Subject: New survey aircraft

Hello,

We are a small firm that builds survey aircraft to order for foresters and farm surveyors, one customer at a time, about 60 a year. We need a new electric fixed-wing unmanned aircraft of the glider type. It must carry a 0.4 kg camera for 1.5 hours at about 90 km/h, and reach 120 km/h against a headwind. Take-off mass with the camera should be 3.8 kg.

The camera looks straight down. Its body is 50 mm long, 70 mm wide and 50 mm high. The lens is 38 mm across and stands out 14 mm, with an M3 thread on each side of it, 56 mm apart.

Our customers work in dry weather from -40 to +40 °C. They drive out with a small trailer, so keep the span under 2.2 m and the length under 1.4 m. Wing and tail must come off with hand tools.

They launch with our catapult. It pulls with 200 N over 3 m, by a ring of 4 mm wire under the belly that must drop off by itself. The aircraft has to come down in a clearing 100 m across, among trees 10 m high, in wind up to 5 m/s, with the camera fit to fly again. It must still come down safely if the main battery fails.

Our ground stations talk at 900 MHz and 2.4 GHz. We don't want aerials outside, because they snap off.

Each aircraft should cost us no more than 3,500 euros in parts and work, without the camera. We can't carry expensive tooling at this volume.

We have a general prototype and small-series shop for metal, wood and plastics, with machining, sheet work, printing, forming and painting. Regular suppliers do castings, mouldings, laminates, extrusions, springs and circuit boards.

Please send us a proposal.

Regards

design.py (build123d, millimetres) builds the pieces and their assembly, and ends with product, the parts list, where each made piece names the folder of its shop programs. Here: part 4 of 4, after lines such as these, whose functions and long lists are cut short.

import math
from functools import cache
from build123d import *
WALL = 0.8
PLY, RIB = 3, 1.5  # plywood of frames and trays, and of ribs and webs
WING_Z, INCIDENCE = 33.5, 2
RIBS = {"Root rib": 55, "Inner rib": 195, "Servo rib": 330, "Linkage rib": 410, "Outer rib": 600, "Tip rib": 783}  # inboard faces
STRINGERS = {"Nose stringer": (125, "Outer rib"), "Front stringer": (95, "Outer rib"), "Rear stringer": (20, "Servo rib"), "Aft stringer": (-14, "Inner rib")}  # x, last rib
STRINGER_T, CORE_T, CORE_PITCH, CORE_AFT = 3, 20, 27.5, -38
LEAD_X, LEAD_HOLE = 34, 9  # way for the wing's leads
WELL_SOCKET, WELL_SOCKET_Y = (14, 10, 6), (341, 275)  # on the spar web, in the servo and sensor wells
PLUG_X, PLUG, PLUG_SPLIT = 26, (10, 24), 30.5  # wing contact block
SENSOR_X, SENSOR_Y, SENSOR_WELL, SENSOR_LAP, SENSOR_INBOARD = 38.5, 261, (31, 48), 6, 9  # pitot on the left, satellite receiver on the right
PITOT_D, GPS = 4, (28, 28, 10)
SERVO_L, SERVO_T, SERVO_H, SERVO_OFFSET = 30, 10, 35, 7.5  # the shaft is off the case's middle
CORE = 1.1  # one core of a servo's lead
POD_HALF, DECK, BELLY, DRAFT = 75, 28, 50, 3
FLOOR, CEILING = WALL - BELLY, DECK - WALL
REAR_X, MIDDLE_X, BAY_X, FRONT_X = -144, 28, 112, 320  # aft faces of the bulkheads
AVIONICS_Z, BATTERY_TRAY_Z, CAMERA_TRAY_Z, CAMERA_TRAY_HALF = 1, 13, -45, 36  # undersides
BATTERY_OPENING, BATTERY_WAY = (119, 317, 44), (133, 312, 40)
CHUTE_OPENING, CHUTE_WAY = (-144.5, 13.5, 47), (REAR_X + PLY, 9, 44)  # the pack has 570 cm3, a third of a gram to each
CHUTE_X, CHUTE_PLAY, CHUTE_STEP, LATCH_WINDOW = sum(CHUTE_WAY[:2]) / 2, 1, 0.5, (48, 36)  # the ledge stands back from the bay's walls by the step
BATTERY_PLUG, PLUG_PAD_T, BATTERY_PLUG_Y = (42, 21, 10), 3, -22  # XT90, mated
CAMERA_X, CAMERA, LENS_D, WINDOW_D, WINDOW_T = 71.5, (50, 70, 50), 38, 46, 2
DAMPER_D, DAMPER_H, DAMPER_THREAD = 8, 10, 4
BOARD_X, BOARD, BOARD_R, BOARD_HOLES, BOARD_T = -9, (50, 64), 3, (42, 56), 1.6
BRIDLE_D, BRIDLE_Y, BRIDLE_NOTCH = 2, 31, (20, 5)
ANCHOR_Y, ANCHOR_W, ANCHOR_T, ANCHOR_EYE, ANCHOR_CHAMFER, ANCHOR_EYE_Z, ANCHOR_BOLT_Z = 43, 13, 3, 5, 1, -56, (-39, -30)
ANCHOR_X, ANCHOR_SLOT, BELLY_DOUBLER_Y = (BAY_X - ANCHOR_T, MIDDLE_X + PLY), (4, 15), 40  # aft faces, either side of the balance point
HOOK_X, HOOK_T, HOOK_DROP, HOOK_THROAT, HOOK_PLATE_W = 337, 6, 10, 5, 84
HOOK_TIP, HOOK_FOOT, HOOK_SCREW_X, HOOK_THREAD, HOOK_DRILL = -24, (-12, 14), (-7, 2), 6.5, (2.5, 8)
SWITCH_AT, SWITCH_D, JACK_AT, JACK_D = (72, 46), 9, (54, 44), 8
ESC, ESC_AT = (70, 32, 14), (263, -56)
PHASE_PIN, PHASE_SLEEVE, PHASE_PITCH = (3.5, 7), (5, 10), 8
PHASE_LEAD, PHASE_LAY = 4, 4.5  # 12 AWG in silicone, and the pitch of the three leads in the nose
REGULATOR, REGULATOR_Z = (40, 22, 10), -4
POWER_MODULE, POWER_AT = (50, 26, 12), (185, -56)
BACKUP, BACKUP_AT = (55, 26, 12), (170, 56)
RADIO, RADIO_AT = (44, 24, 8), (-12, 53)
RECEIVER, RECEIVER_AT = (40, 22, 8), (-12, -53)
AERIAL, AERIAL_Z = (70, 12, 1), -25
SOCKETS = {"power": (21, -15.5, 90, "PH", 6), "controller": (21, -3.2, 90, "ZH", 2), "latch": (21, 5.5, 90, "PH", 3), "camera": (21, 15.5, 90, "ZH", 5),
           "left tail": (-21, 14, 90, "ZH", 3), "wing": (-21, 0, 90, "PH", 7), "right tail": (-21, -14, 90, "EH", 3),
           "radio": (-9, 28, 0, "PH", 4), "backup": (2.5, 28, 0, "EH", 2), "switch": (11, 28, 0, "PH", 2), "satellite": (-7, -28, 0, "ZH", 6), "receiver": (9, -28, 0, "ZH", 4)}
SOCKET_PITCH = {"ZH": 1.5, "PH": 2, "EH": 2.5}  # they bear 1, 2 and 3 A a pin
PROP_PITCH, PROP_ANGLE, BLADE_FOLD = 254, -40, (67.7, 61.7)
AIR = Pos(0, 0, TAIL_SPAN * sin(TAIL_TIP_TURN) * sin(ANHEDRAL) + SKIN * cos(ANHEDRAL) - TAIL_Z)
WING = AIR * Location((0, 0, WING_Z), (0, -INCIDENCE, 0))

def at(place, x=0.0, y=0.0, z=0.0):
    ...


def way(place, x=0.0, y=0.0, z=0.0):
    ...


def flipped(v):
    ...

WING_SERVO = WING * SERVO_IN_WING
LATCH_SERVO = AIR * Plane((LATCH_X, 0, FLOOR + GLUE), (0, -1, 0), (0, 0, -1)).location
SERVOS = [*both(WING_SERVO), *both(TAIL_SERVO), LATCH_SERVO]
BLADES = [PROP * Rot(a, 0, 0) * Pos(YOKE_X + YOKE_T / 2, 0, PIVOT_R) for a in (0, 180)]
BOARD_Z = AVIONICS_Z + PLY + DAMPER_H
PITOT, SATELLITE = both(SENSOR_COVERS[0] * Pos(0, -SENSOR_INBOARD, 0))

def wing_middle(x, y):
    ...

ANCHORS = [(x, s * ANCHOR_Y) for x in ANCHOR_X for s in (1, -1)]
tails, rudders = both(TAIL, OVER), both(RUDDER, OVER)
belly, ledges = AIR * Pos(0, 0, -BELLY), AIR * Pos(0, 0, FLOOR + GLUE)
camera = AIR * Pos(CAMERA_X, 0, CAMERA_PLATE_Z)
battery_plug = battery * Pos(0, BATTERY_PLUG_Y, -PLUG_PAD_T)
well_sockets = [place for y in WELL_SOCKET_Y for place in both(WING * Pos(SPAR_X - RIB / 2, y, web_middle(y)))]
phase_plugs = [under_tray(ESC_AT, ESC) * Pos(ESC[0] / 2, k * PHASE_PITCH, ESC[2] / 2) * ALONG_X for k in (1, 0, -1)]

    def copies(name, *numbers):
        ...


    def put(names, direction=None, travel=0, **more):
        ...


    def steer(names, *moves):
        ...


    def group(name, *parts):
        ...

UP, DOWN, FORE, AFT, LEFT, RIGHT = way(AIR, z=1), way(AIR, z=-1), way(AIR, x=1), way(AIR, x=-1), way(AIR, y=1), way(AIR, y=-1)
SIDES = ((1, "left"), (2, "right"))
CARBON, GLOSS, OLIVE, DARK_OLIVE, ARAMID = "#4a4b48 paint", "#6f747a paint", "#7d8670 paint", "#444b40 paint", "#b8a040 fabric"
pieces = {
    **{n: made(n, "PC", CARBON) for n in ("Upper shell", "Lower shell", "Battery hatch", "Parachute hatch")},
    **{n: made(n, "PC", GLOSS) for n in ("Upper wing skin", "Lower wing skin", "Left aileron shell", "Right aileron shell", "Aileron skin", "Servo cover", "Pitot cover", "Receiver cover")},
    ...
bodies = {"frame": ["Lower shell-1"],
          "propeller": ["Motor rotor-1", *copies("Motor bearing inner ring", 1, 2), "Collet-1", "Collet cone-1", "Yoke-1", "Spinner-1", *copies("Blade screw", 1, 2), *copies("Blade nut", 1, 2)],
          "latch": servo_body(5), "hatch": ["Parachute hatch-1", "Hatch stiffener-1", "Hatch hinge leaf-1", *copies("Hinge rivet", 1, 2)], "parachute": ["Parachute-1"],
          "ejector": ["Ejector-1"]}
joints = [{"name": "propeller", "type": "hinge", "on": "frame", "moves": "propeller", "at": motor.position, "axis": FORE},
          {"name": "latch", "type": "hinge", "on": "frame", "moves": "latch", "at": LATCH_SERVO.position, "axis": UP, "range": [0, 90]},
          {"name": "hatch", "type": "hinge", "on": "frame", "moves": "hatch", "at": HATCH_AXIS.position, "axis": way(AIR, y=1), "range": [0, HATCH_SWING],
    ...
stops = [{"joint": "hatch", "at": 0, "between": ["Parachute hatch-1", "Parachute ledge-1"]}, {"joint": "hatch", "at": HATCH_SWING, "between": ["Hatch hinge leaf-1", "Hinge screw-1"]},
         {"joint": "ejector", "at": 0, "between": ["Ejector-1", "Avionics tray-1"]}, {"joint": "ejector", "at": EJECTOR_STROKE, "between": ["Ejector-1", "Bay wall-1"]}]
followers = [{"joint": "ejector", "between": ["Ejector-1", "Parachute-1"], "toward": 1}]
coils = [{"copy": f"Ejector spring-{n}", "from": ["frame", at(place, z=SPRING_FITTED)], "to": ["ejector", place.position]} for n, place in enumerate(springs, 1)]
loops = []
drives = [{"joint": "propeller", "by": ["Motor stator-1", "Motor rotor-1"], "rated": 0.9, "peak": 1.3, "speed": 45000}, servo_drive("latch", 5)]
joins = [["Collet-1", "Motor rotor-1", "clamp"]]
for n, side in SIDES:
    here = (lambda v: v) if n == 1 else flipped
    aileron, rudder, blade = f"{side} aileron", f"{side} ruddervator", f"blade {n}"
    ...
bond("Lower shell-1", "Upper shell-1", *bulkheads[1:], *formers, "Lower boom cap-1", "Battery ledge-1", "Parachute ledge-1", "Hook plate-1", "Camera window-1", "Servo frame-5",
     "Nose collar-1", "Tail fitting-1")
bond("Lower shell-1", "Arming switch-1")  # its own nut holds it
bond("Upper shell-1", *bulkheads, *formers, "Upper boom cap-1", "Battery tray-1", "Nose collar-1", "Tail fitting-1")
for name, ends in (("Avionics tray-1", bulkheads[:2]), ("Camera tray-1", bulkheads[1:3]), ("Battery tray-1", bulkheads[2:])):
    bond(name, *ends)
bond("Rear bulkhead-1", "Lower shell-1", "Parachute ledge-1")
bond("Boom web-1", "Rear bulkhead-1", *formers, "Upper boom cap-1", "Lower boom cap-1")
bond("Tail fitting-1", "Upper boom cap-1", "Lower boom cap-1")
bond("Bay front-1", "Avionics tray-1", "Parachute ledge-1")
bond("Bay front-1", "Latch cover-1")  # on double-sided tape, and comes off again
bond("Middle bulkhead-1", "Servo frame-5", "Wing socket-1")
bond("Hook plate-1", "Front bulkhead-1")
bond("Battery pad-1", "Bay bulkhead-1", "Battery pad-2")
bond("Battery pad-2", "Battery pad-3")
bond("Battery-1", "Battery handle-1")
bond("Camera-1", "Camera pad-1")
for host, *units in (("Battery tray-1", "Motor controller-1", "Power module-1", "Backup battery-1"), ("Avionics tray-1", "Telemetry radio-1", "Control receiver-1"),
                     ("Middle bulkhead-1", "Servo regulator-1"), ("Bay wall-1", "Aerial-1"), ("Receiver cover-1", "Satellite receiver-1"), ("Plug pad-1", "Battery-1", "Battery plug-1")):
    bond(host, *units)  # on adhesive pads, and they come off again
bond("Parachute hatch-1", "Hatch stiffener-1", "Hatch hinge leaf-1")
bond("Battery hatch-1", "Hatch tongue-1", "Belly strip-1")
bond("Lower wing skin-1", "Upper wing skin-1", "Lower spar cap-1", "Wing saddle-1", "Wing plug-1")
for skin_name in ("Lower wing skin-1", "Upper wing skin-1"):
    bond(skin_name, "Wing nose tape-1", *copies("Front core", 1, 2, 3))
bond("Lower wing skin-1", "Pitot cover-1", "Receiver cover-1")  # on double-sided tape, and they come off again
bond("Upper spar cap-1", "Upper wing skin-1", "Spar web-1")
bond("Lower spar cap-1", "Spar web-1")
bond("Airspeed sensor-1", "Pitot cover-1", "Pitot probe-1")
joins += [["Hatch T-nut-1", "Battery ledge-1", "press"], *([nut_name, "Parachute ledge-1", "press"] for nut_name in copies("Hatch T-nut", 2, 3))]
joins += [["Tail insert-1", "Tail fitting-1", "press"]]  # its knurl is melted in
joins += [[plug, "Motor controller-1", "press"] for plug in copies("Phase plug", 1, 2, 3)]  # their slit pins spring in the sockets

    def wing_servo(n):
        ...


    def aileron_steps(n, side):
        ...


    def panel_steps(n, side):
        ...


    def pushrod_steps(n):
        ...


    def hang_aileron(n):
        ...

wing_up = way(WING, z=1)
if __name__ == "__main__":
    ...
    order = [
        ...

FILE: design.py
        group("battery tray", put("Battery tray-1"), put(copies("Battery strap", 1, 2), UP, 55), put(["Motor controller-1", "Power module-1", "Backup battery-1"], DOWN, 20)),
        group("inner frame", put("Avionics tray-1"), put(copies("Damper", 5, 6, 7, 8), UP, 15), put(copies("Damper screw", 5, 6, 7, 8), DOWN, 15),
              put(copies("Spring cup", 1, 2), UP, 15), put("@tail servo 1", UP, 30), put("@tail servo 2", UP, 30), put("Rear bulkhead-1", AFT, 20),
              put(copies("Ejector spring", 1, 2), DOWN, 55), put("Ejector-1", DOWN, 55), put("Bay wall-1", LEFT, 30), put("Bay wall-2", RIGHT, 30), put("Aerial-1", LEFT, 30),
              put("Bay front-1", DOWN, 55), put("Latch cover-1", DOWN, 55), put("@boom frame", AFT, 20),
              put("@middle bulkhead with anchors", FORE, 30), put("@camera tray", FORE, 20), put("@bay bulkhead with anchors", FORE, 20),
              *(put(pad_name, FORE, 20) for pad_name in copies("Battery pad", 1, 2, 3)), put("@battery tray", FORE, 20), put("@battery stop", FORE, 30),
              put("@retainer 1", UP, 15), put("@retainer 2", UP, 15)),
        group("power unit", put("Nose cone-1"), put("Nose collar-1", AFT, 15), put(copies("Cone washer", 1, 2, 3, 4), AFT, 20), put(copies("Cone screw", 1, 2, 3, 4), AFT, 25),
              put(["Motor stator-1", "Motor rotor-1", *copies("Motor bearing outer ring", 1, 2), *copies("Motor bearing inner ring", 1, 2)], AFT, 80),
              put(copies("Motor screw, thread lock", 1, 2, 3, 4), FORE, 25)),
        put("Lower shell-1"), put(["Battery ledge-1", "Parachute ledge-1", "Hook plate-1", "Camera window-1", "Lower boom cap-1", *copies("Doubler", 5, 6)], UP, 60),
        put(copies("Hatch T-nut", 1, 2, 3), UP, 60), put("Launch hook-1", DOWN, 20), put(copies("Hook washer", 1, 2), UP, 60), put(copies("Hook screw", 1, 2), UP, 60),
        put("Arming switch-1", DOWN, 25), put("Charging socket-1", DOWN, 25), put("Socket nut-1", UP, 25), put("@latch servo", UP, 60),
        put(["Left seam tape-1", "Right seam tape-1"], UP, 30), put("@inner frame", UP, 90), put("Upper boom cap-1", UP, 20), put("@power unit", UP, 60),
        steer(copies("Phase plug", 1, 2, 3), (PHASE_PIN[1] + 1, 0, 0), (0, 0, -20), (-12, 0, 0), (0, -ESC_AT[1], 0), (0, 0, -60)),
        put("Upper shell-1", UP, 60), put("Tail fitting-1", AFT, 30), put("Tail insert-1", UP, 15), put(copies("Tail dowel", 1, 2), UP, 15),
        *pushrod_steps(1), *pushrod_steps(2), put(copies("Tail joiner", 1, 2), UP, 30), put("Tail cap-1", UP, 20), put("Tail washer-1", UP, 15), put("Tail screw-1", UP, 20),
        *(step for n, side in SIDES for step in (*panel_steps(n, side), put(f"@tail panel {n}", way(tails[n - 1], y=1), 60), put(f"Ball screw-{n + 2}", way(rudders[n - 1], y=1), 12))),
        *(steer(name, (0, 0, DAMPER_H + 0.5), (0, -place[1], 0), (0, 0, 40)) for name, place in (("Telemetry radio-1", RADIO_AT), ("Control receiver-1", RECEIVER_AT))),
        group("payload", put("Camera-1"), put("Camera plate-1", DOWN, 25), put(copies("Camera screw", 1, 2), DOWN, 25), put("Camera pad-1", UP, 15)),
        put("@payload", UP, 90), put("Autopilot board-1", UP, 30), put(copies("Mount screw", *range(1, 9)), UP, 70), put("Wing socket-1", UP, 20),
        steer("Servo regulator-1", (2, 0, 0), (0, 0, 50)),
        put("Parachute-1", DOWN, 60),
        group("parachute hatch", put("Parachute hatch-1"), put("Hatch stiffener-1", UP, 15), put(["Hatch hinge leaf-1", "Fixed hinge leaf-1"], DOWN, 15),
              put(copies("Hinge rivet", 1, 2), DOWN, 15)),
        put("@parachute hatch", DOWN, 20), put(copies("Hinge screw", 1, 2), DOWN, 15), put("Latch arm-1", DOWN, 15), put("Arm screw-5", DOWN, 15),
        group("battery", put("Battery-1"), put(["Battery handle-1", "Plug pad-1"], DOWN, 15)),
        put("@battery", DOWN, 70), put(copies("Strap ends", 1, 2), in_place="tied"), put("Battery plug-1", DOWN, 25),
        group("battery hatch", put("Battery hatch-1"), put("Hatch tongue-1", UP, 15), put("Belly strip-1", DOWN, 10)),
        {**steer("@battery hatch", (-6, 0, 0), (0, 0, -30)), "turn": {"at": at(belly, BATTERY_OPENING[1], 0, WALL), "axis": way(AIR, y=-1), "angle": 1.5}}, put("Hatch screw-1", DOWN, 15),
        *(step for n, side in SIDES for step in (aileron_steps(n, side), wing_servo(n))),
        group("pitot", put("Pitot cover-1"), put("Airspeed sensor-1", way(PITOT, z=1), 15), put("Pitot probe-1", way(PITOT, z=-1), 20)),
        group("satellite receiver", put("Receiver cover-1"), put("Satellite receiver-1", way(SATELLITE, z=1), 15)),
        group("spar web", put("Spar web-1"), put(copies("Well socket", 1, 2, 3, 4), way(WING, x=-1), 15)),
        # The harness is laid from the plug to the four well sockets while the wing is open
        group("wing", put("Lower wing skin-1"), put(["Wing nose tape-1", "Lower spar cap-1", *copies("Rear web", 1, 2), *copies("Servo frame", 1, 2)], wing_up, 30), put("Wing plug-1", UP, 30),
              put([f"{name}-{n}" for name in RIBS for n in (1, 2)], wing_up, 35), put("@spar web", wing_up, 35), put("Upper spar cap-1", wing_up, 15),
              put([*(f"{name}-{n}" for name in (*STRINGERS, "Rear core") for n in (1, 2)), *copies("Front core", 1, 2, 3)], wing_up, 35),
              put([*copies("Front screw block", 1, 2), *copies("Rear screw block", 1, 2)], wing_up, 35), put(copies("Screw sleeve", 1, 2, 3, 4), UP, 35), put("Upper wing skin-1", wing_up, 40),
              put("Wing saddle-1", DOWN, 20), put("@pitot", way(PITOT, z=-1), 20), put("@satellite receiver", way(SATELLITE, z=-1), 20), *hang_aileron(1), *hang_aileron(2)),
        put("@wing", UP, 60), put(copies("Wing screw", 1, 2, 3, 4), UP, 45),
        group("hub", put("Yoke-1"), put("Propeller blade-1", way(BLADES[0], z=1), 20), put("Propeller blade-2", way(BLADES[1], z=1), 20),
              *(step for n in (1, 2) for step in (put(f"Blade screw-{n}", way(BLADES[n - 1], y=-1), 25), put(f"Blade nut-{n}", way(BLADES[n - 1], y=1), 10)))),
        put(["Collet-1", "Collet cone-1"], FORE, 25), put("@hub", FORE, 30), put("Spinner-1", FORE, 25),
    ]

    # ------------------------------------------------------------ cables
    def cable(d, finish, points, start=None, end=None, first="frame"):
        points = [p if isinstance(p, Vector) else at(AIR, *p) for p in points]
        legs = [(b - a).normalized() for a, b in zip(points, points[1:])]
        heads = [start or legs[0], *((a + b).normalized() for a, b in zip(legs, legs[1:])), end or legs[-1]]
        return {"d": d, "finish": finish, "through": [["frame" if k else first, p, h] for k, (p, h) in enumerate(zip(points, heads))]}

    def lead(socket, d, finish, *points, end=None, pin=0):
        """From one of the autopilot's sockets; a single core leaves so many half pitches from its middle."""
        x, y, _, series, _ = SOCKETS[socket]
        return cable(d, finish, [(BOARD_X + x + pin * SOCKET_PITCH[series] / 2, y, BOARD_Z + BOARD_T), *points], UP, end)

    def ribbon(supply, beside, signals=("orange",)):
        """A supply core with its ground on one side and its signals on the other."""
        rows = [(body, p, h, beside := (beside - h * beside.dot(h)).normalized()) for body, p, h in supply["through"]]
        return [supply, *({**supply, "finish": f"{colour} rubber", "through": [[body, p + side * k * CORE, h] for body, p, h, side in rows]}
                          for k, colour in ((-1, "black"), *enumerate(signals, 1)))]

    def through_ribs(count, dx):
        return [at(WING, LEAD_X + dx, y, wing_middle(LEAD_X, y)) for y in (CORE_PITCH, *(y + RIB / 2 for y in RIBS.values()))][:count + 1]

    def mirrored(points, s):
        return [p if s > 0 else flipped(p) for p in points]

    plug_top = at(AIR, PLUG_X, 3, WING_Z + 3)
    servo_harness = [plug_top, at(WING, LEAD_X - 4, 12, 9), *through_ribs(2, -1.5), at(WING, LEAD_X - 2, SENSOR_Y, 14), through_ribs(3, -1.5)[-1],
                     at(well_sockets[0], -17, -2, 6), at(well_sockets[0], -9, 0, 6.5), at(well_sockets[0], -3, 0, WELL_SOCKET[2] / 2)]
    sensor_harness = [plug_top + FORE * 3, at(WING, LEAD_X, 12, 9), *through_ribs(2, 2), at(WING, LEAD_X + 10, SENSOR_Y - 15, 14), at(well_sockets[2], -5, -8, 6),
                      at(well_sockets[2], -3, 0, WELL_SOCKET[2] / 2)]
    servo_lead = [at(well_sockets[0], -WELL_SOCKET[0]), at(well_sockets[0], -25, 1, -2), at(WING_SERVO, SERVO_OFFSET, 0, -SERVO_H)]
    sensor_lead = [at(well_sockets[2], -WELL_SOCKET[0]), at(well_sockets[2], -23, 0, -2)]
    rail_x, rail_y, rail_top, switch_top = MIDDLE_X + PLY + REGULATOR[2] / 2, REGULATOR[0] / 2, REGULATOR_Z + REGULATOR[1] / 2, 14 - BELLY
    backup_aft = BACKUP_AT[0] - BACKUP[0] / 2
    under, level, outside = BATTERY_TRAY_Z - POWER_MODULE[2], BATTERY_TRAY_Z - POWER_MODULE[2] / 2, -BELLY - BRIDLE_D / 2 - 0.2
    module_aft, module_fore, esc_aft = POWER_AT[0] - POWER_MODULE[0] / 2, POWER_AT[0] + POWER_MODULE[0] / 2, ESC_AT[0] - ESC[0] / 2

    def at_plug(x, y):
        return at(battery_plug, x, y, -BATTERY_PLUG[2] / 2)

    # 22.2 V: battery, XT90 plug, fuse in the power module, motor controller (60 A), three plugged phase leads to the motor, all in 12 AWG.
    # Full throttle just after the launch takes 45 A, 1000 W, at 6600 rpm; on a full battery the controller's limit holds it to 49 A, 1.3 N m. The top rpm is reached only in fast flight.
    # 5 V, 10 A: the servo regulator, fed behind the fuse. Both tail servos plug into its rail, and both aileron servos reach it by doubled wing contacts.
    # A servo takes 0.35 A at top speed and 1.9 A at stall, and these four 7.6 A for the instant that they start together.
    # 5.3 V: the power module's regulator (5 A) feeds the autopilot by doubled pins (4 A for good), and through it camera, radios and sensors (1.4 A) and the latch servo (1.9 A at stall).
    # 4.8 V: the backup battery takes processors, receiver and latch over through a diode, so that the parachute opens with the main battery dead.
    # The arming switch's second pole breaks its lead, so that it drains only in flight; it is charged through the socket in the belly, and the autopilot measures it before launch.
    # 3.3 V, 0.3 A: the autopilot's own regulator, for both processors, two inertial units and the barometer.
    # Processor outputs: controller (throttle and brake), both ailerons through the wing contacts, both tail servos through the regulator's rail, latch, camera trigger.
    # Processor inputs: current and voltage, satellite receiver with compass and airspeed through the wing contacts, radio, receiver. The arming switch gates the throttle;
    # the stop command, by either radio, makes the second processor cut and brake the motor and then open the latch.
    cables = [
        *(cable(4, colour, [at(battery_plug, 72, dy, PLUG_PAD_T), at_plug(60, dy), at_plug(BATTERY_PLUG[0] / 2, dy)], end=AFT) for dy, colour in ((-5, "red rubber"), (5, "black rubber"))),
        *(cable(4, colour, [at_plug(-BATTERY_PLUG[0] / 2, -dy), at_plug(dy - 44, -8 - dy), (165 + dy, -45 - dy / 2, -40), (150 + dy / 2, -52 + dy / 2, -28), (module_aft - 15, POWER_AT[1] + dy, -8),
                            (module_aft, POWER_AT[1] + dy, level)], AFT, FORE) for dy, colour in ((5, "red rubber"), (-5, "black rubber"))),
        *(cable(4, colour, [(module_fore, POWER_AT[1] + dy, level), (esc_aft, ESC_AT[1] + dy, level)]) for dy, colour in ((5, "red rubber"), (-5, "black rubber"))),
        *(cable(PHASE_LEAD, colour, [at(plug, z=PHASE_SLEEVE[1]), (FRONT_X + 1.5, -53 + 6 * k, -1),
                                     *((x, y, PHASE_LAY * k) for x, y in ((385, -42), (412, -31), (423, -30), (430, -27.5), (432.5, -23.5), (432.5, -17), (432.5, abs(k) - 8)))], FORE, LEFT)
          for plug, k, colour in zip(phase_plugs, (1, 0, -1), ("red rubber", "blue rubber", "black rubber"))),
        lead("power", 3, "black rubber", (17, -27, 22.5), (MIDDLE_X + 1.5, -42, 14), (70, -58, -4), (BAY_X, -63, -15), (165, -67, -22), (POWER_AT[0], -62, under), end=UP),
        lead("controller", 1.5, "white rubber", (13, -16, 27), (20, -27, 19.5), (MIDDLE_X + 1.5, -34, 13), (60, -48, 0), (BAY_X, -45, -12), (150, -41, -17), (205, -44, -24),
             (esc_aft + 5, -50, BATTERY_TRAY_Z - ESC[2]), end=UP),
        *(cable(1.5, colour, [(POWER_AT[0] + 12, -56 + k, under), (POWER_AT[0] - 5, -56 + k, -14), (150, -57 + k, -17), (BAY_X, -54 + k, -17), (70, -50 + k, -12), (44, -41 + k, -9), (rail_x + k, -30, -9),
                              (rail_x + k, -rail_y, -9)], DOWN, LEFT) for k, colour in ((-1, "red rubber"), (1, "black rubber"))),
        *(cable(1.5, colour, [(rail_x, 3 * k, rail_top), (rail_x + 1, 3 * k, 19), (PLUG_X + PLUG[0] / 2, 3 * k, 25)], UP, AFT) for k, colour in ((-1, "red rubber"), (1, "black rubber"))),
        *ribbon(lead("latch", CORE, "red rubber", (14.5, -3, 24), (19.5, -13, 17), (21.5, -13, 2), at(LATCH_SERVO, SERVO_OFFSET, 0, -SERVO_H), end=DOWN), FORE),
        lead("camera", 1.8, "black rubber", (18, 22, 22), (MIDDLE_X + 1.5, 27, 15), (CAMERA_X - CAMERA[0] / 2, 18, 10), end=FORE),
        *ribbon(lead("wing", CORE, "red rubber", (-20, 0, 26), (PLUG_X - PLUG[0] / 2, 0, 26), end=FORE), LEFT, ("orange", "yellow", "white", "blue")),
        lead("satellite", 2, "black rubber", (-12, -23, 25), (5, -11, 28), (PLUG_X - PLUG[0] / 2, -8, 28), end=FORE),
        *(lead(f"{side} tail", 1.5, "white rubber", (-27, s * 19, 24), (-10, s * 23, 29), (12, s * 23, 27), (22, s * 24, 18), (MIDDLE_X + 1.5, s * 25, 12), (rail_x, s * 21, 12),
               (rail_x + 2, s * 15, rail_top), end=DOWN) for s, side in ((1, "left"), (-1, "right"))),
        *(core for s, servo in ((1, SERVOS[2]), (-1, SERVOS[3])) for core in ribbon(
            cable(CORE, "red rubber", [(rail_x, s * rail_y, REGULATOR_Z), (rail_x, s * 36, -5), (MIDDLE_X + 1.5, s * 48, -8), (10, s * 58, -9), (-45, s * 62, -9), (-63, s * 62, -4), (-67, s * 62, 4),
                                       (-67, s * 59, 9.5), at(servo, SERVO_OFFSET, 0, -SERVO_H)], LEFT * s, way(servo, z=1)), FORE)),
        lead("radio", 1.8, "black rubber", (-18, 36, 22), (-18, 47, AVIONICS_Z + PLY + RADIO[2]), end=DOWN),
        lead("receiver", 1.5, "white rubber", (0, -36, 22), (0, -47, AVIONICS_Z + PLY + RECEIVER[2]), end=DOWN),
        lead("backup", 1.2, "black rubber", (-2, 35, 22), (MIDDLE_X + 1.5, 57, 14), (BAY_X, 57, 4), (backup_aft, BACKUP_AT[1], level), end=FORE, pin=1),
        lead("backup", 1.2, "red rubber", (-4, 37, 22), (MIDDLE_X + 1.5, 59, 14), (60, 52, -6), (SWITCH_AT[0] - 2, SWITCH_AT[1] + 2, switch_top), end=DOWN, pin=-1),
        cable(1.2, "red rubber", [(SWITCH_AT[0] + 2, SWITCH_AT[1] + 2, switch_top), (86, 54, -12), (BAY_X, 60, 0), (backup_aft, BACKUP_AT[1] + 4, level)], UP, FORE),
        *(cable(1.2, colour, [(JACK_AT[0], JACK_AT[1] + k, 13 - BELLY), (66, 58 + k, -16), (BAY_X, 64 + k, -6), (backup_aft, BACKUP_AT[1] + 9 + k, level)], UP, FORE)
          for k, colour in ((-1, "red rubber"), (1, "black rubber"))),
        *(lead("switch", 1.2, colour, (k + 6, 35 - k, 22), (MIDDLE_X + 1.5, 46 - k, 14), (62, 45 - k, -6), (SWITCH_AT[0] + 2 * k, SWITCH_AT[1] - 2, switch_top), end=DOWN, pin=k)
          for k, colour in ((-1, "white rubber"), (1, "black rubber"))),
        cable(1.5, "grey rubber", [(RADIO_AT[0] - RADIO[0] / 2, 61, 9), (-40.5, 62, 6), (-42, 62, 1), (-46, 57, -14), (CHUTE_X, CHUTE_WAY[2] + RIB + AERIAL[2], AERIAL_Z)], AFT),
        *(core for s in (1, -1) for points in (servo_harness, servo_lead) for core in ribbon(cable(CORE, "red rubber", mirrored(points, s)), UP)),
        *(cable(2, "white rubber", mirrored(sensor_harness, s)) for s in (1, -1)),
        cable(2, "white rubber", [*sensor_lead, at(PITOT, -6, 9, 4)], end=RIGHT),
        cable(2, "white rubber", [*mirrored(sensor_lead, -1), at(SATELLITE, -8, -GPS[1] / 2, 5)], end=LEFT),
        # The aramid bridle has two legs on either side of the balance point, so that the aircraft comes down level, on its back.
        # All four leave the bay by the hatch's notches, lie along the belly under tear-off tape, and are spliced into the anchors' eyes. The canopy's opening pulls with 600 N.
        *(cable(BRIDLE_D, ARAMID, [(4.5, s * y, FLOOR + PLY), (9, s * y, outside + 0.4), (15, s * y, outside), *([(x - 40, s * y, outside), (x - 30, s * y, outside)] if x > CAMERA_X else []),
                                   (x - 8, s * (ANCHOR_Y - 3), ANCHOR_EYE_Z + 1.5), (x + ANCHOR_T / 2, s * ANCHOR_Y, ANCHOR_EYE_Z)], end=FORE, first="parachute")
          for x, y in zip(ANCHOR_X, (BRIDLE_Y - 1.1, BRIDLE_Y + 1.1)) for s in (1, -1)),
    ]

    product = {
        "name": "Fixed-wing glider UAV", "yearly": 60, "balances": True,
        "pieces": pieces, "bodies": bodies, "joins": joins, "joints": joints, "loops": loops, "stops": stops, "followers": followers, "springs": coils,
        "drives": drives, "cables": cables, "order": order,
        "tools": [{"on": "Camera plate-1", "at": camera.position, "payload_kg": 0.4}],
        "spec": {"size": [1260, 2000, None], "grams": 3800, "volts": 22.2, "watts": 146, "run_hours": 1.5, "use": "outdoor", "celsius": [-40, 40], "rpm": 7500,
                 # The catapult's pull, the canopy's opening, and the air's load on the controls at full throw and 120 km/h
                 "loads": [{"on": "Launch hook-1", "newtons": 200, "way": [1, 0, -0.2], "at": at(belly, HOOK_X + HOOK_FOOT[0], 0, -HOOK_THROAT / 2)},
                           *({"on": f"Bridle anchor-{n}", "newtons": 300, "way": [-1, 0, -1], "at": at(AIR, x + ANCHOR_T / 2, y, ANCHOR_EYE_Z)} for n, (x, y) in enumerate(ANCHORS[:2], 1)),
                           *({"joint": f"{side} {surface}", "newton_metres": torque} for _, side in SIDES for surface, torque in (("aileron", 0.29), ("ruddervator", 0.05)))]},
        "show": [
            {"move": {"propeller": 720, "left aileron": 20, "right aileron": -6}, "seconds": 1.2, "steady": True},
            {"move": {"propeller": 1440, "left aileron": -6, "right aileron": 20, "left ruddervator": 15, "right ruddervator": -15}, "seconds": 1.2, "steady": True},
            {"move": {"propeller": 2160, "left aileron": 5, "right aileron": 5, "left ruddervator": 15, "right ruddervator": 15}, "seconds": 1.2, "steady": True},
            {"move": {"blade 1": BLADE_FOLD[0] - 2, "blade 2": BLADE_FOLD[1] - 2, "latch": 90, "left ruddervator": 0, "right ruddervator": 0}, "seconds": 0.9},
            {"move": {"hatch": 150}, "seconds": 0.7}, {"move": {"parachute": 65}, "seconds": 0.8}],
    }
